**Kick-off memo: six-legged walking robot with camera**

Schools and university labs that order from our catalogue want a walking robot for courses in programming, leg kinematics and machine vision. We will offer a six-legged desktop walker with a pan-tilt camera, as a kit that a technician can assemble and repair with hand tools. Plan for 600 a year.

**What it does**
- Walks in any direction and turns on the spot, on desks and smooth floors, without dragging its feet sideways.
- Carries 0.3 kg of students' own parts on its back.
- Runs for 1.5 hours on a charge at a mean draw of 35 W, computer included.
- Gives 1080p video. The camera turns at least 80° to each side, 40° down and 60° up.

**Limits**
- Standing, it fits a desk area of 600 × 600 mm and is at most 250 mm high with the camera level.
- At least 60 mm stays free under the body and hips.
- At most 3.5 kg, ready to walk.

**Use**
- Dry rooms.
- Students will block legs with hands and chair legs. A blocked joint must not bend a link or shut the computer down.

**What it must fit**
- Our courses run on the Raspberry Pi 5: board 85 × 56 mm, M2.5 holes on 58 × 49 mm, 5 V 5 A through USB-C, 40-pin header. Teachers must reach its ports and header without a tool.
- The battery charges in place, and comes out with the computer left in place. It needs a UN 38.3 test report, because we ship by courier.

Processes and suppliers are open.

**Design reasoning**

## What three feet carry

The robot walks on alternate tripods, so one middle leg stands alone against two corner legs. In my stance the middle foot is 244 mm from the centreline and the corner feet 166 mm. The lone leg takes 166/(166+244) = 40% of the weight, and 42% at the ends of an 18° swing. At the brief's limit, 3.5 kg plus 0.3 kg, that is 0.42 × 37.3 = 15.7 N.

The foot stands 113.5 mm outboard of the lift axis, so the lift servo holds 15.7 × 0.1135 = 1.78 N m. Each leg stands half the time, which gives 1.78/√2 = 1.26 N m as the heating load. The second load case is a blocked leg: any link may see its servo's full stall torque.

## Choices that set the layout

| Choice | Taken | Alternative | Why it loses |
|---|---|---|---|
| Joints per leg | swing, lift, knee | swing and lift | the foot stays on a 164 mm arc and drags 164 × (1 − cos 18°) = 8 mm sideways |
| Leg servo | 35 kg cm (3.43 N m) | 30 kg cm | at 40% of stall it lasts at 1.18 N m, under 1.26 |
| Shin angle | 20.5° from plumb | 45° | span 600 mm, with no slack, and only 38 mm free under the hips |
| Knee servo | in the thigh | in the shin | a lead would cross the knee |
| Camera | on a low nose deck | on the roof, 32 mm higher | 255 mm high |

## Torque, axis by axis

The parts add up to 3.0 kg: legs 1.59, body 1.06, battery 0.30, head 0.06. My budget was 2.7 kg. With payload, the lone foot carries about 14 N.

| Axis | Needs, N m | Servo gives, N m |
|---|---|---|
| Swing | 1.8, where a foot skids (0.8 × 14 × 0.164) | 3.43 peak |
| Lift | 14 × 0.1135 = 1.6; 1.1 as heating load | 1.4 lasting, 3.43 peak |
| Knee | 14 × 0.049 = 0.7 | 1.4 lasting |
| Pan | lead drag, 0.2 N × 0.052 = 0.01 | 0.06 lasting |
| Tilt | 0.02, for 40 g at 25 mm plus the lead | 0.06 lasting |

The lasting torques are estimates, still to be tested.

## Gripping each servo from both sides

A foot load of 14 N at 164 mm puts 2.3 N m across the swing shaft. A one-sided bracket would leave that to the output bearings. I use servos with a driven horn on one face and a free idler on the other, 50 mm apart, and every fork and knee housing holds both. The moment becomes a pair of 46 N forces. Two equal forks, back to back at 90°, join the swing and lift axes.

Torque still passes through the horn alone: four M2 screws on a 14 mm circle carry 3,430/(4 × 7) = 122 N each.

## Where a blocked leg would bend

The knee housing's floor hangs on one bend, 25.8 mm wide. In 2.5 mm sheet, stall gives 3,430/(25.8 × 2.5²/6) = 128 MPa. In 2 mm sheet it would be about 200 MPa, past the roughly 160 MPa at which 5052-H32 may yield.

The hip fork is less certain. If the horn's cheek worked alone, a 22 × 2 mm strip would see 3 × 3,430/(22 × 2²) = 117 MPa in torsion, past its shear yield of about 0.58 × 160 = 93 MPa. The idler's cheek relieves it by an amount I can't settle on paper. So the fork is 2.5 mm sheet, where the horn's cheek alone would see 3 × 3,430/(22 × 2.5²) = 75 MPa. Two backs make 5 mm, which takes M2 × 8 screws and a grommet for that thickness. One leg is stalled on the bench before the rest are ordered.

## A body held up by its servos

Six swing servos stand between a folded tub and a flat deck, and their 38 mm cases are the body's pillars. The body is 106 × 208 × 42 mm, plus an arm for each middle servo. The middle swing axes stand 30 mm further out than the corner ones.

The battery enters from below on its own cover. The expansion board stands on the deck at the front, the USB hub at the rear, and the computer 20 mm over the hub. One folded canopy carries the camera and the payload. With two thumb screws out it swings up 99° on a rear hinge, its leads still plugged in.

## Current, and leads that cross joints

Eighteen servos at lasting torque draw 18 × 3 A × 0.4 = 22 A. The bought pack gives 30 A, and a 30 A fuse guards the leg servos. Each leg has a resettable 5 A fuse, and the computer and the camera's servos have a separate fused 5 V supply. The main switch cuts every drive.

One harness serves each leg, with a tap per servo. It passes an 11 mm hole in the forks, wide enough for a plug, with slack on both sides. A split grommet goes in afterwards. The four canopy leads loop over the hinge.

## Pieces and processes

The links are folded aluminium. Glass-filled nylon at about 6 GPa would need (70/6)^⅓ = 2.3 times the wall for equal stiffness, and a mould for each shape.

| Pieces (per robot) | Material | Process | What it asks of the shape |
|---|---|---|---|
| Hip fork (12) | aluminium 5052-H32, 2.5 mm | progressive die; 7,200 a year | four parallel bends in a plain strip |
| Thigh (6), shin (6) | same, 1.5 mm | laser, brake | free corners or reliefs where bends meet |
| Knee housing (6) | same, 2.5 mm | laser, brake | slits at the floor's corners |
| Tub, pan bracket | same, 2 mm | laser, brake | holes near bends drilled afterwards |
| Deck, battery cover | same, 2 mm | laser | flat |
| Canopy, camera hood, display bracket, battery clips (2) | same, 1.5 mm | laser, brake | inside radius equal to thickness |
| Foot (6) | natural rubber on a steel stud | moulding | flat parting face |
| Battery pad | foam | die cutting | plain outline |
| Expansion board | FR4 | reflow, then through-hole soldering | 98 × 56 mm |

All sheet is powder-coated, which suits dry rooms. Links are 0.4 mm wider inside than their servo, 0.26 mm after the coat, and the screws draw them shut.

Servos, computer, camera, display, hub, battery, hinge, standoffs and fasteners are bought.

## Assembly and repair

1. Centre the servos. Fit the swing servos and their harnesses into the tub, then screw on the deck.
2. Build each leg, screw it to its swing servo and plug in its two outer servos.
3. Fit the expansion board, hub and computer.
4. Build the canopy with its head, hinge it on and close it.
5. Plug in the battery and screw its cover on from below.

A lift or knee servo comes out with the leg's screws alone. The front swing servos also need the expansion board off, because their deck screws lie under it.

## Against the brief

| Target | Verdict |
|---|---|
| 600 × 600 mm, 250 mm high | met: about 512 × 470, 223 high (237 at full upward tilt) |
| 60 mm free below | met: 69 under the hips' screw heads, 74 under the body |
| 3.5 kg | met: 3.0 kg, over my own budget |
| 0.3 kg payload | to be tested; walking is within the estimated torque |
| 1.5 h at 35 W | met on paper: 7.4 V × 9.9 Ah / 35 W = 2.1 h; the 35 W is to be tested |
| Any direction, turning on the spot, no dragging | joints allow it, but the modelled walk moves standing legs by swing alone and drags corner feet 164 × (cos 27° − cos 63°) = 72 mm sideways; lift and knee must correct that; gait to be tested |
| Camera 1080p, 80°/40°/60° | met: 90° each side, 45° down, 70° up |
| Blocked leg | to be tested: the knee floor and the fork's cheek hold on paper; the fork's bench test, the shin's tabs and the computer's supply are open. Before release I must work out how the three tabs share the torque, and whether a stall at low charge leaves the converter its 6 V |
| Raspberry Pi 5, 5 V 5 A | met on paper: holes 58 × 49 mm; with the camera's servos 5 + 2 × 0.7 = 6.4 A, of the converter's 8 A |
| Tool-free access to the computer | met: two thumb screws, and the canopy opens 99° |
| Built and repaired with hand tools | met, once the clinch nuts and studs are pressed in |
| Battery charges in place, comes out alone | met: socket in the rear wall; pack with clips, 71 × 139 mm, passes the 73 × 141 mm bay |
| UN 38.3 | to be shown by the pack's supplier |
| 600 a year | processes suit it; not costed |

Weak spots still open:
- Frozen mid-step with payload, the lone lift servo holds 1.6 N m against 1.4 lasting, so the controller must put all six feet down.
- The servos have no brakes, so the robot sags when switched off; it needs a sit-down command to use first.
- Neighbouring legs can collide at full swing, and only software limits can prevent it; their angles are still to be worked out.
- Pushing the open canopy past its stop with more than about 10 N, an estimate, bends its rear wall, which needs thicker sheet or a stay.

design.py (build123d, millimetres) builds the pieces and their assembly, and ends with product, the parts list, where each made piece names the folder of its shop programs. Its other words: bodies: what moves as one, the first standing still; joins: how the copies of a body hold; joints: a tree, each at 0 in the pose drawn; stops: copies that meet at the end of a range; cables: drawn only; order: each copy with the way it comes from, and how far; show: about six seconds of the product at work; carries: the load of its use; yearly: how many are made in a year; spec: the ratings, loads, sizes and flows of such a product; drives: what moves each axis; tools: tool points with their payload; balances: it walks, flies, swims or balances. Part 1 of 3:

FILE: design.py
"""Six-legged teaching robot: 18 bus servos in folded aluminium links, and a pan-tilt camera. It faces -y."""
from collections import defaultdict
from math import acos, asin, atan2, cos, degrees, hypot, radians, sin, tan

from build123d import *


# ---- Sheet and screws; every bend has an inside radius of one thickness
THICK, THIN = 2, 1.5  # body and pan bracket; thighs, shins, canopy, hood and clips
CORNER = 1.5  # radius of free corners
M2_THREAD, M2_CLEAR, M3_CLEAR = 2, 2.4, 3.4
M2_CLOSE, M3_CLOSE = 2.2, 3.2  # close fit: these screws also locate the links
CLINCH_HOLE = 4.2  # self-clinching nut M3
PCB = 1.6

# ---- Skeleton
COXA, FEMUR, TIBIA = 50.6, 72.6, 134.5  # swing axis to lift axis, to knee, to the foot's seat
LIFT, SPLAY = 28, 20.5  # stance: thigh above level, shin out of plumb
CORNER_X, CORNER_Y, MIDDLE_X = 50, 102, 80  # swing axes
STATIONS = {"front left": (CORNER_X, -CORNER_Y, -45), "middle left": (MIDDLE_X, 0, 0), "rear left": (CORNER_X, CORNER_Y, 45),
            "rear right": (-CORNER_X, CORNER_Y, 135), "middle right": (-MIDDLE_X, 0, 180), "front right": (-CORNER_X, -CORNER_Y, 225)}
FOOT_R, FOOT_X = 8.5, 2.5  # rubber dome, and how far it sits outboard of the knee's line
HIP_Z = FOOT_R + TIBIA * cos(radians(SPLAY)) - FOOT_X * sin(radians(SPLAY)) - FEMUR * sin(radians(LIFT))

# ---- Bus servo, 40 x 20 class; horn and idler have four M2 holes on a 14 circle round an M3 thread
SERVO_L, SERVO_W, SERVO_H, SERVO_END = 40, 20, 38, 10
SERVO_SEAM, SERVO_COLLAR, SERVO_SHAFT = 7, 11, 6
SERVO_PLAY, SERVO_CHAMFER = 0.4, 0.5  # each link is so much wider inside than its servo, and the screws draw it shut; lead-in on case and discs
DISC_D, DISC_T, DISC_SPAN, HORN_PCD = 19, 3, 50, 14
CASE_NEAR, CASE_FAR, CASE_Y, THREAD_DEPTH = 20, 27, 7.5, 6  # M2 holes in both faces of the case
CASE_HOLES = [(-x, side * CASE_Y) for x in (CASE_FAR, CASE_NEAR) for side in (1, -1)]
HORN_HOLES = [(HORN_PCD / 2, 0), (0, HORN_PCD / 2), (-HORN_PCD / 2, 0), (0, -HORN_PCD / 2)]
SOCKET_X, SOCKET_Z, SOCKET_W, SOCKET_H, SOCKET_DEPTH = -3, -11, 8, 5, 6
PLUG_PROUD, PLUG_TIGHT = 5, 0.04
HORN_ROOM = 12.5  # plates that hold a servo end this far from its axis

# ---- Hip fork
FORK_T = 2.5  # the horn's cheek may carry a servo's stall torque alone
FORK_HALF, FORK_W = (DISC_SPAN + SERVO_PLAY) / 2 + FORK_T, 22
FORK_BACK, FORK_SLOPE = 13.5, 40  # half the back's height; the shoulders' angle
FORK_CABLE, GROMMET_BORE, GROMMET_D, GROMMET_LIP = 11, 7, 13, 1.2  # the bare hole passes a bus plug; the split grommet goes in after it
FORK_HOLES = [(x, y) for x in (6.5, -6.5) for y in (6.5, -6.5)]

# ---- Thigh
THIGH_HALF = (SERVO_H + SERVO_PLAY) / 2 + THIN
LIFT_ARM, KNEE_ARM, ARM_HALF = 22, 154, 11  # where the two servo cases point, from the link's line
ARM_NECK, NECK_HALF = 19, 9.5  # the cheek is narrow so far along the lift servo, to clear the fork when the leg is up
BACK_X, BACK_Z, BACK_L, BACK_SLOPE = 35, 25, 36, 5
FLAP_NECK = 30
LIFT_FLAP_L, LIFT_FLAP_W, LIFT_FLAP_BEND = 10, 31, 35
KNEE_FLAP_L, KNEE_FLAP_W, KNEE_FLAP_BEND = 16, 40, 38
THIGH_SLOT_W, THIGH_SLOT_PITCH, THIGH_SLOT_LONG, THIGH_SLOT_SHORT = 3, 9, 28, 21
THIGH_HOLE, THIGH_HOLE_AT = 9, 38.5

# ---- Knee housing
KNEE_T = 2.5  # the floor's one bend carries the knee servo's stall torque
KNEE_HALF = (DISC_SPAN + SERVO_PLAY) / 2 + KNEE_T
KNEE_FRONT, KNEE_FRONT_HALF, KNEE_FACET = 19.5, 14, 25
KNEE_TOP, KNEE_BOTTOM, KNEE_REAR = 11.5, 33.5, 12
KNEE_SLOT_W, KNEE_SLOT, FACET_SLOT = 3, (4, -25.5), (-4, -22.5)
FLOOR_HALF, FLOOR_REAR = 19, 8
FRONT_SCREW, FLANK_SCREW = (7.5, 7), (-2, 10)  # shin to floor
SHIN_HOLES = [(x, side * y) for x, y in (FRONT_SCREW, FLANK_SCREW) for side in (1, -1)]

# ---- Shin and foot
SHIN_FRONT, SHIN_DEPTH, SHIN_BEND = 15.5, 23, 84
SHIN_TOP_HALF, SHIN_END_HALF = 15.5, 13.5
SHIN_SLOT_W, SHIN_SLOT, SIDE_SLOT_W, SIDE_SLOT, SIDE_SLOT_X = 5, (61, 121.5), 4, (49, 84), 6.5
TOP_NECK, END_NECK, END_TAB_HALF, END_TAB_REAR = 14.5, 12, 11, 7
TOP_TAB_HALF, TOP_TAB_REAR, FLANK_TAB_W, FLANK_TAB_L = 12, 3.5, 9, 8  # three tabs share the knee's torque
PUNCH_ROOM = 2.5  # the long bends stop short of the top, so that the flanks' tabs pass the punch
FOOT_STUD_L, FOOT_COLLAR, FOOT_FLANGE = 6, (6, 1.2), (9, 1.6)  # stud M3 in the foot: its collar seats on the shin, its hexagon flange lies buried

# ---- Body, about the hips' level
BODY_SIDE, BODY_END, BODY_HALF = 53, 104, SERVO_H / 2 + THICK
SIDE_WALL, END_WALL_HALF, WALL_TOP = (13.5, 84), 33, 17.5
LIP_SPAN, END_LIP_W, LIP_L = (33, 72), 40, 14.5  # lips that the walls turn in under the deck
LIP_SCREWS = [(x, y) for x in (44, -44) for y in (65, -65)]
WALL_SLOT_W, WALL_SLOT_Z, SIDE_SLOTS, FRONT_SLOT_X = 3.5, (-15, 11), (33.5, 49, 64.5), 10.5
DECK_INSET, GUSSET_Y = 1.5, 30
WINDOW_HALF, WINDOW_R, WINDOWS = 19, 4, ((-78, -1), (12, 47))
SWITCH_X, JACK_X, PANEL_Z = -9, 13, -5  # in the rear wall
SWITCH_RIM, SWITCH_CUT, SWITCH_DEPTH, SWITCH_TILT, SWITCH_TAB_X, SWITCH_TAB_L = (21, 15, 2), (19.2, 13), 12.5, 10, 3.5, 7.5
JACK_D, JACK_DEPTH = 8, 13

# ---- Battery: six 18650 cells side by side
PACK_W, PACK_L, PACK_H = 67, 111, 19.5
PACK_LEAD_X = 30
PAD_W, PAD_L, PAD_T, PAD_SQUEEZED = 62, 90, 6, 4
PACK_PLAY, CLIP_REACH, CLIP_W, CLIP_FOOT, CLIP_SIDE, CLIP_SIDE_W = 0.5, 22, 36, 14, 11, 14
CLIP_SCREWS = [(x, 8.5) for x in (11, -11)]  # from the pack's end
BAY_W, BAY_L, COVER_W, COVER_L, COVER_NOTCH = 73, 141, 112, 149, (49, 12)
COVER_SCREWS = [(x, y) for x in (42.5, -42.5) for y in (46, -46)]

# ---- Boards
STANDOFF_AF, STANDOFF_L, PILLAR_L = 5.5, 12, 25
STACK_L = 20  # the computer stands so far over the hub
BOARD_Z = HIP_Z + BODY_HALF + STANDOFF_L
BOARD_W, BOARD_L, BOARD_Y, BOARD_R = 98, 56, -66.5, 3
PILLARS = [(x, -85) for x in (40, -40)]  # under the thumb screws
BOARD_SCREWS = [(x, -43) for x in (45, -45)]
BOARD_HOLE = 3.2
BUS_PITCH, BUS_ROW_Y, BUS_ORDER = 13, -43.5, ("front right", "middle right", "rear right", "rear left", "middle left", "front left")
LEG_PORTS = [((k - 2.5) * BUS_PITCH, BUS_ROW_Y) for k in range(len(BUS_ORDER))]
BATTERY_PORT, PANEL_PORT = (0, -64), (-44.5, -74.5)  # XT60 inlet, pointing down through the deck's window; lead to switch and charge socket
POWER_PORT, SERIAL_PORT, PAN_PORT, TILT_PORT = (43, -53.5), (43, -65), (-37.5, -75.5), (-30.5, -75.5)
FUSE_AT, FUSE_PEG = (-18.4, -61.5), 2.4  # the main fuse's holder and the hole for its peg
# Headers, as width, thickness and length along the plug: JST VH, JST XH and XT60; their pins, as count, pitch and hole
VH_PITCH, XH_PITCH, XT_PITCH, PIN_L, PIN_PLAY = 3.96, 2.5, 7.2, 2.7, 0.3
LEG_PINS, POWER_PINS, SIGNAL_PINS, PANEL_PINS, INLET_PINS = (3, VH_PITCH, 1.7), (2, VH_PITCH, 1.7), (3, XH_PITCH, 0.95), (4, XH_PITCH, 0.95), (2, XT_PITCH, 4.5)
LEG_HEADER, POWER_HEADER, SIGNAL_HEADER, PANEL_HEADER, INLET_HEADER = (11.8, 8.5, 10.9), (7.9, 8.5, 10.9), (9.9, 5.8, 7), (12.4, 5.8, 7), (15.6, 8.3, 16)
HEADER_WALL, HEADER_DEPTH, HEADER_KEY, PLUG_GRIP, BATTERY_GRIP = 0.9, 5, 2, 3, 15

# ---- USB hub, and the computer (Raspberry Pi 5) over it; places are from the middle of their holes, 58 x 49, M2.5
COMPUTER_X, COMPUTER_Y = 18, 30
COMPUTER_L, HUB_L, COMPUTER_W, COMPUTER_EDGE = 85, 65, 56, 3.5
COMPUTER_HOLES = [(x, y) for x in (29, -29) for y in (24.5, -24.5)]
HUB_PORT_X, HUB_PORT_Y, HUB_SHIELD, HUB_SHIELD_AT = -34, (-10.5, 10.5), (18, 15, 16), (-5, -10.5)
HUB_POWER, HUB_POWER_AT, HUB_LINK, HUB_LINK_AT, HUB_USB_AT, HUB_JACK_AT = (10, 10, 9.5), (27, 13), (10, 11, 9), (10, 2), (33, -12), (25.5, 1.5)
PORT_X, PORT_L, USB_Y, NETWORK_Y = -55, 17.5, (-19, -1), 18
EDGE_PORT_Y, USB_C_X, HDMI_X, PROCESSOR_AT = 29.3, 21.3, (6.7, -6.7), (-0.5, 5)
GPIO_Y, GPIO_COLUMNS, GPIO_PITCH, GPIO_PIN, GPIO_BASE, GPIO_PIN_L, GPIO_PLUG_L = -24.5, 20, 2.54, 0.64, 2.5, 6, 14  # 40-pin header
USB_A, USB_C, USB_Z, USB_C_Z = (9, 12, 4.5), (6.5, 8.3, 2.5), (4, 12), 1.6  # a plug's nose; the mouths over the board
USB_GRIP = (8, 24, 7)  # right-angle plugs

# ---- Canopy, about the underside of its camera deck
CANOPY_Z = BOARD_Z + PCB + PILLAR_L
CANOPY_HALF, NOSE_HALF, SHOULDER_Y = 48.5, 45.5, -65
NOSE_Y, NOSE_BEND, NOSE_L, NOSE_CHAMFER = -90.5, 70, 40, 13.5  # the chamfers clear the front hip forks
SPIDER_BODY = [(8.5, 0), (10.5, 5), (18, 5), (20.5, 11.3), (31, 11.3), (36, 0)]  # down the nose, across
SPIDER_LEGS = ([(5.5, 18.5), (7.5, 18.5), (12.5, 15), (16, 15), (22, 22.7), (35, 22.7)],
               [(6.5, 14), (9, 14), (13, 10.7), (16.5, 10.7), (22.5, 18), (32, 18)])
SPIDER_SLIT = 1.2
HATCH_Y, HATCH_L, HATCH_W, HATCH_CHAMFER = -39.5, 29, 64, 10
SCREEN_Y, SCREEN_BEND, ROOF_RISE = -17, 65, 32
SCREEN_SLOT_AT, SCREEN_SLOT_L, SCREEN_SLOT_W = 14, 68, 12.5
ROOF_CORNER_Y, ROOF_WINDOW, ROOF_WINDOW_SIZE = 94, (14, 40), (13, 41)
ROOF_SCREWS = [(-44, 37), (-44, 66)]
ROOF_HOLES, HEAD_HOLES = [(x, y) for x in (38, -38) for y in (23, 61)], [(x, -62) for x in (29, -29)]  # spare holes for accessories
STEM_HALF, STEM_GAP = 21, 1
STEM_SLOT_W, STEM_SLOTS = 3.5, ((0, 13, 56), (12.3, 21, 46.5), (-12.3, 21, 46.5))  # across; from and to below the roof
STEM_SLIT, STEM_SLIT_Z = (18, 1.5), 3  # above the deck
WING_SPAN, WING_L, WING_BEND, WING_CHAMFER = (9.5, 49.5), 26, 20, 8
ANTENNA_HOLE, ANTENNA_AT = 6.5, (10, 20.5)
DISPLAY_X, DISPLAY_DROP, DISPLAY_SIZE, DISPLAY_PITCH, DISPLAY_Z = -33, 16.5, (48, 15), 42, 9  # status display
SPACER_D, SPACER_L, PARTS_H = 4, 3, 1.5  # nylon spacers behind camera and display clear the parts on their backs
TIDY_SIZE, TIDY_T, TIDY_GAP = 10, 1, 2  # stick-on clips for the leads
LOOM_X, LOOM_SIDE_X, TIDY_DECK_Y, TIDY_ROOF_Y, TIDY_STEM_Z = -16, -41, -28, 50, 38

# ---- Canopy hinge: butt hinge 25 x 20, between the canopy's rear wall and a tongue of the deck
BUTT_HINGE_L = 25  # length along the pin
BUTT_HINGE_W = 20  # width, open flat
BUTT_HINGE_T = 0.9  # leaf thickness
BUTT_HINGE_K = 3.5  # knuckle diameter
BUTT_HINGE_PIN = 1.7  # pin diameter
BUTT_HINGE_N = 3  # knuckles
BUTT_HINGE_HOLE = 2.3  # screw hole
BUTT_HINGE_SINK = 3.9  # countersink diameter, 90 degrees
BUTT_HINGE_HX = [6.1, 6.1]  # each hole of a leaf: from the pin's axis
BUTT_HINGE_HY = [-8, 8]  # each hole of a leaf: along the pin, from the middle
HINGE_HOLE_AT, HINGE_HOLE_X = BUTT_HINGE_HX[0], BUTT_HINGE_HY
HINGE_Y, HINGE_Z, HINGE_OPEN = BODY_END + BUTT_HINGE_K / 2, BODY_HALF + BUTT_HINGE_K / 2, 99  # wide open, leaf rests on leaf
TONGUE_HALF, TONGUE_Y = 14, 117

# ---- Micro servo, 23 x 12 class
MICRO_L, MICRO_W, MICRO_END, MICRO_UP, MICRO_DOWN = 22.8, 12.2, 6.1, 6.8, 15.9
EAR_SPAN, EAR_PITCH, EAR_T = 32.3, 27.8, 2.5
MICRO_COLLAR, MICRO_COLLAR_Z, MICRO_SHAFT = 11.6, 10.8, 4.8
MICRO_TOP, MICRO_HORN_T, MICRO_HORN_R = 15, 2, 7.5
MICRO_MID = MICRO_END - MICRO_L / 2
EAR_HOLES = [(MICRO_MID + side * EAR_PITCH / 2, 0) for side in (1, -1)]
MICRO_HORN_HOLES = [(0, MICRO_HORN_R), (0, 0), (0, -MICRO_HORN_R)]
MICRO_WINDOW, MICRO_LEAD_Z = (MICRO_L + 0.5, MICRO_W + 0.5), -12

# ---- Head
PAN_Y, TILT_Y, TILT_Z = -72, -14, 23.5  # the pan axis; the tilt axis from the pan horn
HOOD_HALF, HOOD_TOP_HALF, HOOD_TOP, HOOD_FRONT, HOOD_REAR, HOOD_FACE = 24, 18, 24, 18, 19, 17.5
FACET_FROM, CHEEK_FROM, CHEEK_NECK = -8, 3, [(19, 10), (10, 4)]
PIVOT_CHEEK_R, HORN_CHEEK_R = 8.5, 11
BEARING_D, BEARING_BORE, BEARING_W, BEARING_FLANGE, BEARING_RING = 10, 3, 4, (11.5, 1), 5.2  # flanged ball bearing F623
BEARING_SEAT, WASHER_T = BEARING_D - 0.01, 0.5
ARM_R, BASE_HALF, TILT_LEAN = 12.5, 12, 50
PIVOT_ARM_X = HOOD_HALF + BEARING_FLANGE[1] - BEARING_W - WASHER_T
SERVO_ARM_X = MICRO_TOP + THIN - HOOD_HALF
CAMERA_SIZE, CAMERA_PITCH, CAMERA_WINDOW = 32, 28, 18
CAMERA_SOCKET, CAMERA_SOCKET_H = (2, 6), 3.5  # for the USB lead
CAMERA_HOLES = [(x * CAMERA_PITCH / 2, y * CAMERA_PITCH / 2) for x in (1, -1) for y in (1, -1)]
HOLDER_D, HOLDER_L, LENS_D, LENS_HEAD, LENS_L = 16, 9.5, 14.5, 4, 17  # lens thread M12 x 0.5

BOTH = (1, -1)
FROM_EDGE = (Align.MIN, Align.CENTER)
UP = (Align.CENTER, Align.CENTER, Align.MIN)
DOWN = (Align.CENTER, Align.CENTER, Align.MAX)


# ================================================================ Sheet-metal features
def polar(length, angle):
    return Vector(length * cos(radians(angle)), length * sin(radians(angle)))


def setback(angle, t):
    """From a bend's outside corner to where the flat begins."""
    return 2 * t * tan(radians(angle) / 2)


def fold(plane, at, heading, width, angle, t, relief=()):
    """Adds a bend to the panel on plane, from the line through at, with a relief on the sides named; returns the flange's plane, x leading away from the bend."""
    root = Plane(plane.location * Location((at[0], at[1], 0), heading))
    if relief:
        with BuildSketch(root) as notch:
            Rectangle(3 * t, width + 2 * t, align=FROM_EDGE)
            with Locations(*[(0, side * (width + t) / 2) for side in relief]):
                Circle(t / 2)
        extrude(notch.sketch, amount=t, dir=root.z_dir, mode=Mode.SUBTRACT)
    with BuildSketch(Plane(root.origin, x_dir=root.y_dir, z_dir=root.x_dir)) as section:
        Rectangle(width, t, align=(Align.CENTER, Align.MIN))
    centre = 2 * t if angle > 0 else -t
    revolve(section.sketch, Axis(root.origin + root.z_dir * centre, root.y_dir * (-1 if angle > 0 else 1)), abs(angle))
    return Plane(root.location * Pos(0, 0, centre) * Rot(0, -angle, 0) * Pos(0, 0, -centre))


def level_fold(plane, x, z, width, t, relief):
    """Folds a tab, x along a leaning panel, so that its outer face lies level at height z."""
    rise = Vector(plane.x_dir.Z, plane.y_dir.Z)
    angle = 90 + degrees(asin(plane.z_dir.Z))
    edge = Vector(x, (z - plane.origin.Z - x * rise.X) / rise.Y)
    return fold(plane, tuple(edge - rise.normalized() * setback(angle, t)), degrees(atan2(rise.Y, rise.X)), width, angle, t, relief)


def outline(*corners):
    """A polygon; a corner given as (x, y, radius) is rounded."""
    corners = [tuple(c) for c in corners]
    Polygon(*[c[:2] for c in corners], align=None)
    for c in corners:
        if len(c) == 3 and c[2]:
            fillet(vertices().sort_by_distance((c[0], c[1], 0))[0], c[2])


def both_sides(*corners):
    """The corners of one half of an outline, followed by their mirror images about x."""
    return [*corners, *[(c[0], -c[1], *c[2:]) for c in corners[::-1] if c[1]]]


def holes(points, d):
    with Locations(*points):
        Circle(d / 2, mode=Mode.SUBTRACT)


def slot(a, b, width):
    """A round-ended slot whose tips lie at a and b."""
    a, b = Vector(a), Vector(b)
    with Locations((a + b) / 2):
        SlotOverall((b - a).length, width, rotation=degrees(atan2(b.Y - a.Y, b.X - a.X)), mode=Mode.SUBTRACT)


def touch(point, centre, radius, side):
    """Where a line from point touches the circle."""
    away = Vector(point) - Vector(centre)
    return Vector(centre) + polar(radius, degrees(atan2(away.Y, away.X) + side * acos(radius / away.length)))


def spots(frame, points):
    """Points of a frame, as seen from above."""
    return [tuple((frame * Pos(*p)).position)[:2] for p in points]


def station(leg):
    x, y, heading = STATIONS[leg]
    return Pos(x, y) * Rot(0, 0, heading)


def deck_holes(leg):
    """The case holes that the deck uses: a pillar stands over one hole of each front servo."""
    return [h for h in CASE_HOLES if all((Vector(spots(station(leg), [h])[0]) - Vector(p)).length > STANDOFF_AF for p in PILLARS)]


# ================================================================ Legs
def make_hip_fork():
    back = Plane((COXA / 2, 0, 0), x_dir=(0, 0, 1), z_dir=(-1, 0, 0))
    rise, second = FORK_HALF - FORK_BACK, 90 - FORK_SLOPE
    flat = FORK_BACK - setback(FORK_SLOPE, FORK_T)
    shoulder_l = rise / cos(radians(FORK_SLOPE)) - setback(FORK_SLOPE, FORK_T) - setback(second, FORK_T)
    axis = COXA / 2 - rise * tan(radians(FORK_SLOPE)) - setback(second, FORK_T)
    with BuildPart() as fork:
        with BuildSketch(back):
            Rectangle(2 * flat, FORK_W)
            holes([(0, 0)], FORK_CABLE)
            holes(FORK_HOLES, M2_CLOSE)
        extrude(amount=FORK_T)
        for heading in (0, 180):
            shoulder = fold(back, tuple(polar(flat, heading)), heading, FORK_W, FORK_SLOPE, FORK_T)
            with BuildSketch(shoulder):
                Rectangle(shoulder_l, FORK_W, align=FROM_EDGE)
            extrude(amount=FORK_T)
            cheek = fold(shoulder, (shoulder_l, 0), 0, FORK_W, second, FORK_T)
            with BuildSketch(cheek):
                Rectangle(axis, FORK_W, align=FROM_EDGE)
                with Locations((axis, 0)):
                    Circle(FORK_W / 2)
                holes([(axis, 0)], M3_CLOSE)
                holes([(axis + x, y) for x, y in HORN_HOLES], M2_CLOSE)
            extrude(amount=FORK_T)
    return fork.part


def make_thigh():
    along, inward = polar(1, BACK_SLOPE), polar(1, BACK_SLOPE - 90)
    back = Plane((BACK_X, 0, BACK_Z), x_dir=(along.X, 0, along.Y), z_dir=(inward.X, 0, inward.Y))
    flat = THIGH_HALF - 2 * THIN
    lift, knee = Rot(0, 0, LIFT_ARM), Pos(FEMUR, 0) * Rot(0, 0, KNEE_ARM)
    neck, lift_top, lift_low = spots(lift, [(ARM_NECK, NECK_HALF), (HORN_ROOM, NECK_HALF), (HORN_ROOM, -ARM_HALF)])
    knee_top, knee_low = spots(knee, [(HORN_ROOM, -ARM_HALF), (HORN_ROOM, ARM_HALF)])
    crook = Axis((*lift_low, 0), polar(1, LIFT_ARM)).intersect(Axis((*knee_low, 0), polar(1, KNEE_ARM)))
    root = [Vector(BACK_X, BACK_Z) + inward * 2 * THIN + along * x for x in (BACK_L / 2, -BACK_L / 2)]
    with BuildPart() as thigh:
        with BuildSketch(back):
            Rectangle(BACK_L, 2 * flat)
            for y, length in ((0, THIGH_SLOT_LONG), (THIGH_SLOT_PITCH, THIGH_SLOT_SHORT), (-THIGH_SLOT_PITCH, THIGH_SLOT_SHORT)):
                slot((-length / 2, y), (length / 2, y), THIGH_SLOT_W)
        extrude(amount=THIN)
        for heading, length, width, angle in ((180, LIFT_FLAP_L, LIFT_FLAP_W, LIFT_FLAP_BEND), (0, KNEE_FLAP_L, KNEE_FLAP_W, KNEE_FLAP_BEND)):
            flap = fold(back, tuple(polar(BACK_L / 2, heading)), heading, FLAP_NECK, angle, THIN)
            with BuildSketch(flap):
                outline(*both_sides((0, FLAP_NECK / 2), (THIN, width / 2, CORNER), (length, width / 2, CORNER)))
            extrude(amount=THIN)
        for side in (1, -1):
            fold(back, (0, side * flat), side * 90, BACK_L, 90, THIN)
            with BuildSketch(Plane.XZ.offset(side * (THIGH_HALF - THIN))):
                outline((*lift_top, CORNER), (*lift_low, CORNER), (crook.X, crook.Y, CORNER), (*knee_low, CORNER), (*knee_top, CORNER), *root, (*neck, CORNER))
                holes(spots(lift, [(THIGH_HOLE_AT, 0)]), THIGH_HOLE)
                for arm in (lift, knee):
                    holes(spots(arm, [(CASE_FAR, CASE_Y), (CASE_FAR, -CASE_Y)]), M2_CLOSE)
            extrude(amount=side * THIN)
    return thigh.part


def make_knee_housing():
    front = Plane((KNEE_FRONT, 0, 0), x_dir=(0, 0, 1), z_dir=(-1, 0, 0))
    spread, second = KNEE_HALF - KNEE_FRONT_HALF, 90 - KNEE_FACET
    flat = KNEE_FRONT_HALF - setback(KNEE_FACET, KNEE_T)
    facet_l = spread / cos(radians(KNEE_FACET)) - setback(KNEE_FACET, KNEE_T) - setback(second, KNEE_T)
    cheek_x = KNEE_FRONT - spread * tan(radians(KNEE_FACET)) - setback(second, KNEE_T)
    height, middle = KNEE_TOP + KNEE_BOTTOM, (KNEE_TOP - KNEE_BOTTOM) / 2
    floor_x, floor_z, slit = KNEE_FRONT - 2 * KNEE_T, 2 * KNEE_T - KNEE_BOTTOM, 3 * KNEE_T  # a slit frees each corner of the floor
    with BuildPart() as housing:
        with BuildSketch(front):
            outline(*both_sides((floor_z, flat), (KNEE_TOP, flat)))
            slot((KNEE_SLOT[0], 0), (KNEE_SLOT[1], 0), KNEE_SLOT_W)
        extrude(amount=KNEE_T)
        for side in (1, -1):
            facet = fold(front, (middle + slit / 2, side * flat), side * 90, height - slit, KNEE_FACET, KNEE_T)
            with BuildSketch(facet):
                with Locations((0, side * slit / 2)):
                    Rectangle(facet_l, height, align=FROM_EDGE)
                slot(*[(facet_l / 2, side * (middle + slit / 2 - z)) for z in FACET_SLOT], KNEE_SLOT_W)
            extrude(amount=KNEE_T)
            fold(facet, (facet_l, side * slit / 2), 0, height, second, KNEE_T)
            with BuildSketch(Plane.XZ.offset(side * (KNEE_HALF - KNEE_T))):
                outline((cheek_x, KNEE_TOP), (-KNEE_REAR, KNEE_TOP, KNEE_REAR), (-KNEE_REAR, -KNEE_BOTTOM, CORNER), (cheek_x, -KNEE_BOTTOM))
                holes([(0, 0)], M3_CLOSE)
                holes(HORN_HOLES, M2_CLOSE)
            extrude(amount=side * KNEE_T)
        fold(front, (floor_z, 0), 180, 2 * flat, 90, KNEE_T)
        with BuildSketch(Plane.XY.offset(-KNEE_BOTTOM)):
            outline(*both_sides((floor_x, flat), (floor_x - KNEE_T, flat), (floor_x - 2 * KNEE_T, FLOOR_HALF, CORNER), (-FLOOR_REAR, FLOOR_HALF, CORNER)))
            holes(SHIN_HOLES, M2_CLEAR)
        extrude(amount=KNEE_T)
    return housing.part


def make_shin():
    front = Plane((SHIN_FRONT, 0, 0), x_dir=(0, 0, -1), z_dir=(-1, 0, 0))
    back = setback(SHIN_BEND, THIN)
    top, end = SHIN_TOP_HALF - back, SHIN_END_HALF - back
    tip = TIBIA - THIN
    middle, length = (KNEE_BOTTOM + tip) / 2, hypot(tip - KNEE_BOTTOM, top - end)
    taper = degrees(atan2(top - end, tip - KNEE_BOTTOM))
    tab_x = SHIN_FRONT - 2 * THIN
    with BuildPart() as shin:
        with BuildSketch(front):
            outline(*both_sides((KNEE_BOTTOM, top), (tip, end)))
            slot((SHIN_SLOT[0], 0), (SHIN_SLOT[1], 0), SHIN_SLOT_W)
        extrude(amount=THIN)
        for side in (1, -1):
            root = Vector(middle, side * (top + end) / 2) + polar(PUNCH_ROOM / 2, -side * taper)
            flank = Plane(fold(front, tuple(root), side * (90 - taper), length - PUNCH_ROOM, SHIN_BEND, THIN).location * Pos(0, side * PUNCH_ROOM / 2))
            with BuildSketch(flank):
                outline(*both_sides((0, length / 2), (SHIN_DEPTH - back, length / 2, CORNER)))
                slot(*[(SHIN_FRONT - SIDE_SLOT_X - back, side * (middle - z)) for z in SIDE_SLOT], SIDE_SLOT_W)
            extrude(amount=THIN)
            tab = level_fold(flank, (flank.origin.X - FLANK_SCREW[0]) / sin(radians(SHIN_BEND)), -KNEE_BOTTOM, FLANK_TAB_W, THIN, relief=[-side])
            with BuildSketch(tab):
                outline(*both_sides((0, FLANK_TAB_W / 2), (FLANK_TAB_L, FLANK_TAB_W / 2, CORNER)))
                holes([tuple(tab.to_local_coords(Vector(FLANK_SCREW[0], -side * FLANK_SCREW[1], -KNEE_BOTTOM)))[:2]], M2_CLEAR)
            extrude(amount=THIN)
        fold(front, (KNEE_BOTTOM + 2 * THIN, 0), 180, TOP_NECK, 90, THIN, relief=BOTH)
        with BuildSketch(Plane.XY.offset(-KNEE_BOTTOM)):
            outline(*both_sides((tab_x, TOP_NECK / 2), (tab_x - THIN, TOP_NECK / 2), (tab_x - 2 * THIN, TOP_TAB_HALF, CORNER), (TOP_TAB_REAR, TOP_TAB_HALF, CORNER)))
            holes(SHIN_HOLES[:2], M2_CLEAR)
        extrude(amount=-THIN)
        fold(front, (TIBIA - 2 * THIN, 0), 0, END_NECK, 90, THIN, relief=BOTH)
        with BuildSketch(Plane.XY.offset(-TIBIA)):
            outline(*both_sides((tab_x, END_NECK / 2), (tab_x - THIN, END_NECK / 2), (tab_x - 2 * THIN, END_TAB_HALF, CORNER), (-END_TAB_REAR, END_TAB_HALF, CORNER)))
            holes([(FOOT_X, 0)], CLINCH_HOLE)
        extrude(amount=THIN)
    return shin.part


def make_foot():
    stud = make_foot_stud()
    with BuildPart() as foot:
        with BuildSketch(Plane.XZ):
            Circle(FOOT_R)
            Rectangle(FOOT_R, FOOT_R, align=(Align.MIN, Align.MAX), mode=Mode.INTERSECT)
        revolve(axis=Axis.Z)
        add(stud, mode=Mode.SUBTRACT)
    return foot.part


# ================================================================ Body
def plate_outline(half_x, half_y, arm_root):
    """Floor and deck: an arm for each middle servo, and corners that clear the other four horns."""
    tip = MIDDLE_X - HORN_ROOM
    half = [(half_x, half_y), (half_x, arm_root), (tip, ARM_HALF, CORNER)]
    outline(*both_sides(*half), *both_sides(*[(-c[0], -c[1], *c[2:]) for c in half]))
    with GridLocations(2 * CORNER_X, 2 * CORNER_Y, 2, 2):
        Circle(HORN_ROOM, mode=Mode.SUBTRACT)


def make_tub():
    floor = Plane.XY.offset(-BODY_HALF)
    half_x, half_y, foot = BODY_SIDE - 2 * THICK, BODY_END - 2 * THICK, 2 * THICK - BODY_HALF
    wall_h, lip_at, lip_l = WALL_TOP - foot, SERVO_H / 2 - 2 * THICK - foot, LIP_L - 2 * THICK
    wall_y, wall_w = sum(SIDE_WALL) / 2, SIDE_WALL[1] - SIDE_WALL[0]
    lip_y, lip_w = sum(LIP_SPAN) / 2, LIP_SPAN[1] - LIP_SPAN[0]
    with BuildPart() as tub:
        with BuildSketch(floor):
            plate_outline(half_x, half_y, ARM_HALF)
            holes([p for leg in STATIONS for p in spots(station(leg), CASE_HOLES)], M2_CLEAR)
            RectangleRounded(BAY_W, BAY_L, WINDOW_R, mode=Mode.SUBTRACT)  # the battery's bay
            holes(COVER_SCREWS, CLINCH_HOLE)
        extrude(amount=THICK)
        for side in (1, -1):
            for end in (1, -1):
                wall = fold(floor, (side * half_x, end * wall_y), 90 - 90 * side, wall_w, 90, THICK)
                with BuildSketch(wall):
                    outline(*both_sides((0, wall_w / 2), (wall_h, wall_w / 2, CORNER)))
                    for y in SIDE_SLOTS:
                        slot(*[(z - foot, side * end * (y - wall_y)) for z in WALL_SLOT_Z], WALL_SLOT_W)
                extrude(amount=THICK)
                lip = fold(wall, (lip_at, side * end * (lip_y - wall_y)), 0, lip_w, 90, THICK, relief=BOTH)
                with BuildSketch(lip):
                    outline(*both_sides((0, lip_w / 2), (lip_l, lip_w / 2, CORNER)))
                    holes([(half_x - LIP_SCREWS[0][0], side * end * (LIP_SCREWS[0][1] - lip_y))], CLINCH_HOLE)
                extrude(amount=THICK)
        for end in (1, -1):
            wall = fold(floor, (0, end * half_y), end * 90, 2 * END_WALL_HALF, 90, THICK)
            with BuildSketch(wall):
                outline(*both_sides((0, END_WALL_HALF), (wall_h, END_WALL_HALF, CORNER)))
                if end < 0:
                    for x in (FRONT_SLOT_X, -FRONT_SLOT_X):
                        slot(*[(z - foot, x) for z in WALL_SLOT_Z], WALL_SLOT_W)
                else:  # main switch and charge socket
                    with Locations((PANEL_Z - foot, -SWITCH_X)):
                        Rectangle(*SWITCH_CUT, rotation=90, mode=Mode.SUBTRACT)
                    holes([(PANEL_Z - foot, -JACK_X)], JACK_D + 0.2)
            extrude(amount=THICK)
            lip = fold(wall, (lip_at, 0), 0, END_LIP_W, 90, THICK, relief=BOTH)
            with BuildSketch(lip):
                outline(*both_sides((0, END_LIP_W / 2), (lip_l, END_LIP_W / 2, CORNER)))
            extrude(amount=THICK)
    return tub.part


def make_deck():
    with BuildPart() as deck:
        with BuildSketch():
            plate_outline(BODY_SIDE - DECK_INSET, BODY_END - DECK_INSET, GUSSET_Y)
            with Locations((0, TONGUE_Y)):  # the hinge's tongue
                RectangleRounded(2 * TONGUE_HALF, 2 * (TONGUE_Y - BODY_END), CORNER, align=(Align.CENTER, Align.MAX))
            holes([(x, HINGE_Y + HINGE_HOLE_AT) for x in HINGE_HOLE_X], M2_CLEAR)
            for start, stop in WINDOWS:
                with Locations((0, (start + stop) / 2)):
                    RectangleRounded(2 * WINDOW_HALF, stop - start, WINDOW_R, mode=Mode.SUBTRACT)
            holes([p for leg in STATIONS for p in spots(station(leg), deck_holes(leg))], M2_CLEAR)
            holes(LIP_SCREWS, M3_CLEAR)
            holes(PILLARS + BOARD_SCREWS, 3)  # flush clinch studs M3
            holes(spots(Pos(COMPUTER_X, COMPUTER_Y), COMPUTER_HOLES), 2.5)  # flush clinch studs M2.5
        extrude(amount=THICK)
    return deck.part


def make_battery_cover():
    with BuildPart() as cover:
        with BuildSketch():
            RectangleRounded(COVER_W, COVER_L, WINDOW_R)
            with GridLocations(COVER_W, 0, 2, 1):  # room for the middle servos' screws
                RectangleRounded(COVER_W - 2 * COVER_NOTCH[0], 2 * COVER_NOTCH[1], CORNER, mode=Mode.SUBTRACT)
            holes(COVER_SCREWS, M3_CLEAR)
            holes([(x, end * (PACK_L / 2 + y)) for x, y in CLIP_SCREWS for end in (1, -1)], M3_CLEAR)
        extrude(amount=THICK)
    return cover.part


def make_battery_clip():
    height = PAD_SQUEEZED + PACK_H + THIN
    top = Plane((0, 0, height), x_dir=(0, 1, 0), z_dir=(0, 0, -1))
    end, flat, leg_l, foot_y = PACK_PLAY - THIN, PACK_W / 2 + PACK_PLAY - THIN, height - 4 * THIN, PACK_PLAY + 2 * THIN
    with BuildPart() as clip:
        with BuildSketch(top):
            outline(*both_sides((-CLIP_REACH, flat), (CLIP_SIDE_W - CLIP_REACH, flat), (end, CLIP_W / 2)))
        extrude(amount=THIN)
        leg = fold(top, (end, 0), 0, CLIP_W, 90, THIN)
        with BuildSketch(leg):
            Rectangle(leg_l, CLIP_W, align=FROM_EDGE)
        extrude(amount=THIN)
        foot = fold(leg, (leg_l, 0), 0, CLIP_W, -90, THIN)
        with BuildSketch(foot):
            outline(*both_sides((0, CLIP_W / 2), (CLIP_FOOT - foot_y, CLIP_W / 2, CORNER)))
            holes([(y - foot_y, x) for x, y in CLIP_SCREWS], CLINCH_HOLE)
        extrude(amount=THIN)
        for side in (1, -1):
            stop = fold(top, (CLIP_SIDE_W / 2 - CLIP_REACH, side * flat), side * 90, CLIP_SIDE_W, 90, THIN)
            with BuildSketch(stop):
                outline(*both_sides((0, CLIP_SIDE_W / 2), (CLIP_SIDE - 2 * THIN, CLIP_SIDE_W / 2, CORNER)))
            extrude(amount=THIN)
    return clip.part


def make_battery_pad():
    with BuildPart() as pad:
        with BuildSketch():
            RectangleRounded(PAD_W, PAD_L, WINDOW_R)
        extrude(amount=PAD_T)
    return pad.part


def make_expansion_board():
    with BuildPart() as board:
        with BuildSketch():
            RectangleRounded(BOARD_W, BOARD_L, BOARD_R)
            holes(spots(Pos(0, -BOARD_Y), PILLARS + BOARD_SCREWS), BOARD_HOLE)
            holes(spots(Pos(0, -BOARD_Y), [FUSE_AT]), FUSE_PEG)
            for ports, (count, pitch, d), turn in ((LEG_PORTS, LEG_PINS, 0), ([PAN_PORT, TILT_PORT, SERIAL_PORT], SIGNAL_PINS, 90),
                                                   ([PANEL_PORT], PANEL_PINS, 90), ([POWER_PORT], POWER_PINS, 90), ([BATTERY_PORT], INLET_PINS, 0)):
                with Locations(*[Location((x, y - BOARD_Y, 0), turn) for x, y in ports]):
                    with GridLocations(pitch, 0, count, 1):
                        Circle(d / 2, mode=Mode.SUBTRACT)
        extrude(amount=PCB)
    return board.part


# ================================================================ Canopy
def make_canopy():
    deck, roof = Plane.XY, Plane.XY.offset(ROOF_RISE)
    nose_back, screen_back = setback(NOSE_BEND, THIN), setback(SCREEN_BEND, THIN)
    deck_from, deck_to = NOSE_Y + nose_back, SCREEN_Y - screen_back / 2
    screen_l = ROOF_RISE / sin(radians(SCREEN_BEND)) - 1.5 * screen_back
    roof_from, roof_to = SCREEN_Y + ROOF_RISE / tan(radians(SCREEN_BEND)) + screen_back, BODY_END - 2 * THIN
    stem_top = CANOPY_Z + ROOF_RISE - THIN - HIP_Z  # above the hips' level
    with BuildPart() as canopy:
        with BuildSketch(deck):
            half = [(NOSE_HALF, deck_from), (CANOPY_HALF, SHOULDER_Y), (CANOPY_HALF, deck_to)]
            outline(*half, *[(-x, y) for x, y in half[::-1]])
            with Locations((0, HATCH_Y)):
                hatch = Rectangle(HATCH_W, HATCH_L, mode=Mode.PRIVATE)
            add(hatch.face().chamfer_2d(HATCH_CHAMFER, HATCH_CHAMFER, hatch.vertices()), mode=Mode.SUBTRACT)
            with Locations((MICRO_MID, PAN_Y)):
                Rectangle(*MICRO_WINDOW, mode=Mode.SUBTRACT)
            holes(spots(Pos(0, PAN_Y), EAR_HOLES) + HEAD_HOLES, M2_CLEAR)
            holes(PILLARS, M3_CLEAR)
        extrude(amount=THIN)

        nose = fold(deck, (0, deck_from), -90, 2 * NOSE_HALF, -NOSE_BEND, THIN)
        with BuildSketch(nose):
            tip = NOSE_L - nose_back
            outline(*both_sides((0, NOSE_HALF), (tip - NOSE_CHAMFER, NOSE_HALF, CORNER), (tip, NOSE_HALF - NOSE_CHAMFER, CORNER)))
            Polygon(*both_sides(*[(s - nose_back, x) for s, x in SPIDER_BODY]), align=None, mode=Mode.SUBTRACT)
            for leg in SPIDER_LEGS:
                for side in (1, -1):
                    with BuildLine(mode=Mode.PRIVATE) as path:
                        Polyline(*[(s - nose_back, side * x) for s, x in leg])
                    add(Face(path.wire().offset_2d(SPIDER_SLIT / 2)), mode=Mode.SUBTRACT)
        extrude(amount=THIN)

        screen = fold(deck, (0, deck_to), 90, 2 * CANOPY_HALF, SCREEN_BEND, THIN)
        with BuildSketch(screen):
            Rectangle(screen_l, 2 * CANOPY_HALF, align=FROM_EDGE)
            slot((SCREEN_SLOT_AT, SCREEN_SLOT_L / 2), (SCREEN_SLOT_AT, -SCREEN_SLOT_L / 2), SCREEN_SLOT_W)
        extrude(amount=THIN)

        fold(screen, (screen_l, 0), 0, 2 * CANOPY_HALF, -SCREEN_BEND, THIN)
        with BuildSketch(roof):
            half = [(CANOPY_HALF, roof_from), (CANOPY_HALF, ROOF_CORNER_Y, CORNER), (STEM_HALF, roof_to)]
            outline(*half, *[(-c[0], *c[1:]) for c in half[::-1]])
            with Locations(ROOF_WINDOW):
                RectangleRounded(*ROOF_WINDOW_SIZE, CORNER, mode=Mode.SUBTRACT)
            holes(ROOF_SCREWS, M3_CLEAR)
            holes(ROOF_HOLES, M2_CLEAR)
        extrude(amount=THIN)

        stem = fold(roof, (0, roof_to), 90, 2 * STEM_HALF, -90, THIN)
        with BuildSketch(stem):
            outline(*both_sides((0, STEM_HALF), (stem_top - BODY_HALF - STEM_GAP, STEM_HALF, CORNER)))
            for x, start, stop in STEM_SLOTS:
                slot((start - 2 * THIN, x), (stop - 2 * THIN, x), STEM_SLOT_W)
            slot(*[(stem_top - BODY_HALF - STEM_SLIT_Z, side * STEM_SLIT[0] / 2) for side in (1, -1)], STEM_SLIT[1])
            holes([(stem_top - HINGE_Z - HINGE_HOLE_AT, x) for x in HINGE_HOLE_X], M2_CLEAR)
        extrude(amount=THIN)

        wing_at, wing_w = sum(WING_SPAN) / 2, WING_SPAN[1] - WING_SPAN[0]
        for side in (1, -1):
            wing = fold(stem, (wing_at - 2 * THIN, side * STEM_HALF), side * 90, wing_w, -WING_BEND, THIN)
            with BuildSketch(wing):
                outline(*both_sides((0, wing_w / 2), (WING_L - WING_CHAMFER, wing_w / 2, CORNER), (WING_L, wing_w / 2 - WING_CHAMFER, CORNER)))
                holes([(ANTENNA_AT[0], side * (wing_at - ANTENNA_AT[1]))], ANTENNA_HOLE)
            extrude(amount=THIN)
    return canopy.part


def make_display_bracket():
    (screw_x, first), (_, second) = ROOF_SCREWS
    width = DISPLAY_SIZE[0]
    with BuildPart() as bracket:
        with BuildSketch():
            outline(*both_sides((-THIN, width / 2), (-CANOPY_HALF - DISPLAY_X, width / 2, CORNER)))
            holes([(screw_x - DISPLAY_X, side * (second - first) / 2) for side in (1, -1)], M3_CLEAR)
        extrude(amount=THIN)
        web = fold(Plane.XY, (-THIN, 0), 0, width, -90, THIN)
        with BuildSketch(web):
            outline(*both_sides((0, width / 2), (DISPLAY_DROP - THIN, width / 2, CORNER)))
            holes([(DISPLAY_Z - THIN, side * DISPLAY_PITCH / 2) for side in (1, -1)], M2_CLEAR)
        extrude(amount=THIN)
    return bracket.part


# ================================================================ Head
def make_pan_bracket():
    tilt = (TILT_Y, TILT_Z)
    rear, front = (BASE_HALF, 2 * THICK), (-BASE_HALF, 2 * THICK)
    servo = Pos(*tilt) * Rot(0, 0, 180 - TILT_LEAN)
    with BuildPart() as bracket:
        with BuildSketch():
            outline(*both_sides((SERVO_ARM_X + 2 * THICK, BASE_HALF), (PIVOT_ARM_X - 2 * THICK, BASE_HALF)))
            holes(MICRO_HORN_HOLES, M2_CLEAR)
        extrude(amount=THICK)
        for x, side in ((PIVOT_ARM_X, 1), (SERVO_ARM_X, -1)):
            fold(Plane.XY, (x - side * 2 * THICK, 0), 90 - 90 * side, 2 * BASE_HALF, 90, THICK)
            with BuildSketch(Plane.YZ.offset(x)):
                outline(front, rear, touch(rear, tilt, ARM_R, 1), touch(front, tilt, ARM_R, -1))
                with Locations(tilt):
                    Circle(ARM_R)
                if side > 0:
                    holes([tilt], CLINCH_HOLE)
                else:  # the tilt servo's seat
                    with Locations(servo * Pos(MICRO_MID, 0)):
                        Rectangle(*MICRO_WINDOW, mode=Mode.SUBTRACT)
                    holes(spots(servo, EAR_HOLES), M2_THREAD)
            extrude(amount=-side * THICK)
    return bracket.part


def make_camera_hood():
    top = Plane((0, 0, HOOD_TOP), x_dir=(0, 1, 0), z_dir=(0, 0, -1))
    back, brow_h, facet_h = setback(45, THIN), HOOD_TOP - HOOD_FACE, HOOD_HALF - HOOD_TOP_HALF
    brow_l, facet_l = hypot(brow_h, brow_h) - 2 * back, hypot(facet_h, facet_h) - 2 * back
    top_from, flat, cheek_top = brow_h + back - HOOD_FRONT, HOOD_TOP_HALF - back, HOOD_TOP - facet_h - back
    facet_at, facet_w, cheek_w = (FACET_FROM + HOOD_REAR) / 2, HOOD_REAR - FACET_FROM, HOOD_REAR - CHEEK_FROM
    with BuildPart() as hood:
        with BuildSketch(top):
            outline(*both_sides((top_from, HOOD_TOP_HALF), (FACET_FROM - THIN, HOOD_TOP_HALF), (FACET_FROM - THIN, flat), (HOOD_REAR, flat)))
            holes([(FACET_FROM - THIN / 2, side * flat) for side in (1, -1)], THIN)
        extrude(amount=THIN)
        brow = fold(top, (top_from, 0), 180, 2 * HOOD_TOP_HALF, 45, THIN)
        with BuildSketch(brow):
            Rectangle(brow_l, 2 * HOOD_TOP_HALF, align=FROM_EDGE)
        extrude(amount=THIN)
        face = fold(brow, (brow_l, 0), 0, 2 * HOOD_TOP_HALF, 45, THIN)
        with BuildSketch(face):
            lens = HOOD_FACE - back
            outline(*both_sides((0, HOOD_TOP_HALF), (lens + HOOD_FACE, HOOD_TOP_HALF, CORNER)))
            with Locations((lens, 0)):
                RectangleRounded(CAMERA_WINDOW, CAMERA_WINDOW, CORNER, mode=Mode.SUBTRACT)
            holes(spots(Pos(lens, 0), CAMERA_HOLES), M2_CLEAR)
        extrude(amount=THIN)
        for side, radius in ((1, PIVOT_CHEEK_R), (-1, HORN_CHEEK_R)):
            facet = fold(top, (facet_at, side * flat), side * 90, facet_w, 45, THIN)
            with BuildSketch(facet):
                rear = -side * facet_w / 2
                outline((0, rear), (facet_l, rear), (facet_l, rear + side * cheek_w), (0, -rear))
            extrude(amount=THIN)
            fold(facet, (facet_l, rear + side * cheek_w / 2), 0, cheek_w, 45, THIN)
            with BuildSketch(Plane.YZ.offset(side * HOOD_HALF)):
                start = (CHEEK_FROM, cheek_top)
                outline(start, touch(start, (0, 0), radius, 1), (0, 0), touch(CHEEK_NECK[0], (0, 0), radius, -1) if side < 0 else CHEEK_NECK[1], (*CHEEK_NECK[0], CORNER), (HOOD_REAR, cheek_top))
                Circle(radius)
                if side > 0:
                    holes([(0, 0)], BEARING_SEAT)
                else:
                    holes(spots(Rot(0, 0, -TILT_LEAN), MICRO_HORN_HOLES), M2_CLEAR)
            extrude(amount=-side * THIN)
    return hood.part


# ================================================================ Bought units
def make_servo_case():
    with BuildPart() as case:
        with BuildSketch():
            with Locations((SERVO_END - SERVO_L / 2, 0)):
                RectangleRounded(SERVO_L, SERVO_W, 2)
        extrude(amount=SERVO_H / 2, both=True)
        chamfer(case.faces().filter_by(Axis.Z).edges(), SERVO_CHAMFER)
        Cylinder(SERVO_COLLAR / 2, DISC_SPAN - 2 * DISC_T - 0.4)
        Cylinder(SERVO_SHAFT / 2 + 0.03, DISC_SPAN, mode=Mode.SUBTRACT)
        with BuildSketch(Plane.XY.offset(SERVO_SEAM), Plane.XY.offset(-SERVO_SEAM)):  # seams of the three-part case
            with Locations((SERVO_END - SERVO_L / 2, 0)):
                Rectangle(SERVO_L + 1, SERVO_W + 1)
                RectangleRounded(SERVO_L - 0.4, SERVO_W - 0.4, 1.8, mode=Mode.SUBTRACT)
        extrude(amount=0.15, both=True, mode=Mode.SUBTRACT)
        with BuildSketch(*[socket_plane(side) for side in (1, -1)]):
            plug_section()
        extrude(amount=-SOCKET_DEPTH, mode=Mode.SUBTRACT)
        with BuildSketch(Plane.XY.offset(SERVO_H / 2 - THREAD_DEPTH), Plane.XY.offset(-SERVO_H / 2)):
            with Locations(*CASE_HOLES):
                Circle(1)
        extrude(amount=THREAD_DEPTH, mode=Mode.SUBTRACT)
    return case.part


def socket_plane(side):
    return Plane((SOCKET_X, side * SERVO_W / 2, SOCKET_Z), x_dir=(-side, 0, 0), z_dir=(0, side, 0))


def plug_section(tight=0):
    """Three-pin bus plug, with its key rib."""
    Rectangle(SOCKET_W + tight, SOCKET_H)
    with Locations((0, -SOCKET_H / 2)):
        Rectangle(SOCKET_W / 3, 2)


def make_servo_output():
    """Output gear's shaft with horn and idler."""
    with BuildPart() as output:
        Cylinder(SERVO_SHAFT / 2, DISC_SPAN)
        with BuildSketch(Plane.XY.offset(DISC_SPAN / 2 - DISC_T), Plane.XY.offset(-DISC_SPAN / 2)):
            Circle(DISC_D / 2)
            holes(HORN_HOLES, 2)
        extrude(amount=DISC_T)
        chamfer([e for e in output.edges().filter_by(GeomType.CIRCLE) if e.radius > DISC_D / 2 - 0.1 and abs(e.center().Z) > DISC_SPAN / 2 - 0.1], SERVO_CHAMFER)
        with Locations((0, 0, DISC_SPAN / 2), (0, 0, -DISC_SPAN / 2)):
            Cylinder(1.5, 2 * THREAD_DEPTH, mode=Mode.SUBTRACT)
    return output.part


def make_bus_plug():
    """A tap on the leg's harness: the cores run across through its grip, and its contacts feed one servo."""
    with BuildPart() as plug:
        with BuildSketch(Plane.XY.offset(-SOCKET_DEPTH)):
            plug_section(PLUG_TIGHT)
        extrude(amount=SOCKET_DEPTH + PLUG_PROUD)
    return plug.part

def make_micro_case():
    with BuildPart() as case:
        with BuildSketch(Plane.XY.offset(-MICRO_DOWN)):
            with Locations((MICRO_MID, 0)):
                RectangleRounded(MICRO_L, MICRO_W, 0.6)
        extrude(amount=MICRO_DOWN + MICRO_UP)
        with BuildSketch():
            with Locations((MICRO_MID, 0)):
                RectangleRounded(EAR_SPAN, MICRO_W, 1)
            holes(EAR_HOLES, 2.2)
        extrude(amount=EAR_T)
        with BuildSketch(Plane.XY.offset(MICRO_UP)):
            Circle(MICRO_COLLAR / 2)
            with Locations((-MICRO_END, 0)):
                Circle(MICRO_COLLAR / 4)
            holes([(0, 0)], MICRO_SHAFT + 0.06)
        extrude(amount=MICRO_COLLAR_Z - MICRO_UP)
    return case.part


def make_micro_output():
    """Spline with its two-armed horn."""
    with BuildPart() as output:
        with Locations((0, 0, MICRO_TOP)):
            Cylinder(MICRO_SHAFT / 2, MICRO_TOP - MICRO_UP - 0.2, align=DOWN)
            Cylinder(MICRO_SHAFT / 2 + 1.2, MICRO_TOP - MICRO_COLLAR_Z - 0.2, align=DOWN)
        with BuildSketch(Plane.XY.offset(MICRO_TOP)):
            SlotCenterToCenter(2 * MICRO_HORN_R, 5.5, rotation=90)
        extrude(amount=-MICRO_HORN_T)
        with Locations(*[(x, y, MICRO_TOP) for x, y in MICRO_HORN_HOLES]):
            Hole(1, 4)
    return output.part


def make_camera():
    with BuildPart() as camera:
        with BuildSketch():
            RectangleRounded(CAMERA_SIZE, CAMERA_SIZE, CORNER)
            holes(CAMERA_HOLES, 2.2)
        extrude(amount=PCB)
        with BuildSketch(Plane.XY.offset(PCB)):  # the lens holder's foot
            SlotOverall(HOLDER_D + 7, 4, rotation=90)
            Circle(HOLDER_D / 2)
        extrude(amount=2)
        Cylinder(HOLDER_D / 2, HOLDER_L, align=UP)
        Cylinder(6, LENS_L, align=UP)
        with Locations((0, 0, LENS_L)):
            Cylinder(LENS_D / 2, LENS_HEAD, align=DOWN)
        chamfer(camera.edges().group_by(Axis.Z)[-1], 0.5)
        with Locations((0, 0, LENS_L)):
            Cone(1.2, 3, 1, align=DOWN, mode=Mode.SUBTRACT)
        with Locations(CAMERA_SOCKET):
            Box(10, 4, CAMERA_SOCKET_H, align=DOWN)
        with Locations((0, -CAMERA_SOCKET[1])):
            Box(CAMERA_PITCH - 2 * SPACER_D, CAMERA_WINDOW, PARTS_H, align=DOWN)
    return camera.part


def make_bearing_outer():
    with BuildPart() as ring:
        Cylinder(BEARING_D / 2, BEARING_W, align=UP)
        with Locations((0, 0, BEARING_W)):
            Cylinder(BEARING_FLANGE[0] / 2, BEARING_FLANGE[1], align=DOWN)
        Cylinder(BEARING_D / 2 - 1, 0.6, mode=Mode.SUBTRACT)  # the shields lie back from the faces
        with Locations((0, 0, BEARING_W)):
            Cylinder(BEARING_D / 2 - 1, 0.6, mode=Mode.SUBTRACT)
        Cylinder(BEARING_RING / 2 + 0.03, BEARING_W, align=UP, mode=Mode.SUBTRACT)
    return ring.part


def make_ring(outside, bore, length):
    with BuildPart() as ring:
        with BuildSketch():
            Circle(outside / 2)
            holes([(0, 0)], bore)
        extrude(amount=length)
    return ring.part


def make_grommet():
    with BuildPart() as grommet:
        Cylinder(GROMMET_D / 2, 2 * (FORK_T + GROMMET_LIP))
        fillet(grommet.edges().filter_by(GeomType.CIRCLE), GROMMET_LIP / 2)
        with BuildSketch():
            Circle(GROMMET_D)
            holes([(0, 0)], FORK_CABLE)
        extrude(amount=FORK_T, both=True, mode=Mode.SUBTRACT)
        Hole(GROMMET_BORE / 2)
    return grommet.part


def make_battery():
    with BuildPart() as pack:
        with BuildSketch(Plane.YZ):
            with Locations((0, PACK_H / 2)):
                SlotOverall(PACK_L, PACK_H)
        extrude(amount=PACK_W / 2, both=True)
        fillet(pack.faces().filter_by(Axis.X).edges(), 2)
    return pack.part


def computer_outline(length):
    with Locations((COMPUTER_HOLES[0][0] + COMPUTER_EDGE - length / 2, 0)):
        RectangleRounded(length, COMPUTER_W, BOARD_R)
    holes(COMPUTER_HOLES, 2.7)


def make_hub_board():
    with BuildPart() as board:
        with BuildSketch():
            computer_outline(HUB_L)
        extrude(amount=PCB)
        with Locations((*HUB_JACK_AT, PCB)):
            Box(14, 9, 11, align=UP)
            with Locations(Location((7, 0, 6.5), (0, 90, 0))):
                Hole(3, 9)
    return board.part


def make_hub_shield():
    with BuildPart() as shield:
        Box(*HUB_SHIELD, align=UP)
        fillet(shield.edges().filter_by(Axis.X).group_by(Axis.Z)[-1], 0.8)
    return shield.part


def make_computer_board():
    with BuildPart() as board:
        with BuildSketch():
            computer_outline(COMPUTER_L)
        extrude(amount=PCB)
        for x, y, size in ((*PROCESSOR_AT, (17, 17, PARTS_H)), (-0.5, -12, (14, 10, 1)), (-25.5, -7, (12, 12, 1)), (20, -13, (11, 13, PARTS_H))):  # processor, memory, I/O chip, radio
            with Locations((x, y, PCB)):
                Box(*size, align=UP)
    return board.part


def make_pin_header():
    with BuildPart() as header:
        Box(GPIO_COLUMNS * GPIO_PITCH, 2 * GPIO_PITCH, GPIO_BASE, align=UP)
        with GridLocations(GPIO_PITCH, GPIO_PITCH, GPIO_COLUMNS, 2):
            Box(GPIO_PIN, GPIO_PIN, GPIO_BASE + GPIO_PIN_L, align=UP)
    return header.part


def make_pin_plug(count):
    with BuildPart() as plug:
        Box(count * GPIO_PITCH - PLUG_TIGHT, GPIO_PITCH - PLUG_TIGHT, GPIO_PLUG_L, align=UP)
        with GridLocations(GPIO_PITCH, 0, count, 1):
            Box(GPIO_PIN - PLUG_TIGHT, GPIO_PIN, GPIO_PIN_L + 1, align=UP, mode=Mode.SUBTRACT)
    return plug.part


def make_socket(size, mouths, depth):
    """A socket that stands on a board, its mouths (height above the board, width, height) toward -x."""
    with BuildPart() as socket:
        Box(*size, align=(Align.MIN, Align.CENTER, Align.MIN))
        with BuildSketch(Plane.YZ):
            for z, width, height in mouths:
                with Locations((0, z)):
                    Rectangle(width, height)
        extrude(amount=depth, mode=Mode.SUBTRACT)
    return socket.part


def make_usb_ports():
    return make_socket((PORT_L, 14, 15.6), [(z, *USB_A[1:]) for z in USB_Z], USB_A[0])


def make_header(size, pins=None):
    """A shrouded header with a keyway, open at the top."""
    width, thickness, length = size
    with BuildPart() as header:
        Box(*size, align=UP)
        with BuildSketch(Plane.XY.offset(length)):
            Rectangle(width - 2 * HEADER_WALL, thickness - 2 * HEADER_WALL)
            Rectangle(HEADER_KEY, thickness, align=(Align.CENTER, Align.MIN))
        extrude(amount=-HEADER_DEPTH, mode=Mode.SUBTRACT)
        if pins:
            count, pitch, hole = pins
            with BuildSketch():
                with GridLocations(pitch, 0, count, 1):
                    Circle((hole - PIN_PLAY) / 2)
            extrude(amount=-PIN_L)
    return header.part


def make_plug(size):
    """The keyed plug of a header, as it sits in it."""
    width, thickness, length = size
    with BuildPart() as plug:
        with BuildSketch(Plane.XY.offset(length - HEADER_DEPTH)):
            Rectangle(width - 2 * HEADER_WALL + PLUG_TIGHT, thickness - 2 * HEADER_WALL)
            Rectangle(HEADER_KEY - 0.2, thickness / 2, align=(Align.CENTER, Align.MIN))
        extrude(amount=HEADER_DEPTH + PLUG_GRIP)
        chamfer(plug.edges().group_by(Axis.Z)[0], 0.3)
    return plug.part


def make_battery_plug():
    """XT60 socket half with its ribbed grip and the cap over its solder cups."""
    width, thickness, length = INLET_HEADER
    nose = make_plug(INLET_HEADER)
    with BuildPart() as plug:
        with Locations((0, 0, length)):
            Box(width, thickness, BATTERY_GRIP, align=UP)
        chamfer(plug.edges().group_by(Axis.Z)[-1], 1)
        with Locations(*[Location((side * width / 2, 0, length + z), (90, 0, 0)) for side in (1, -1) for z in (4, 7, 10)]):
            Cylinder(0.6, thickness, mode=Mode.SUBTRACT)
        add(nose)
    return plug.part
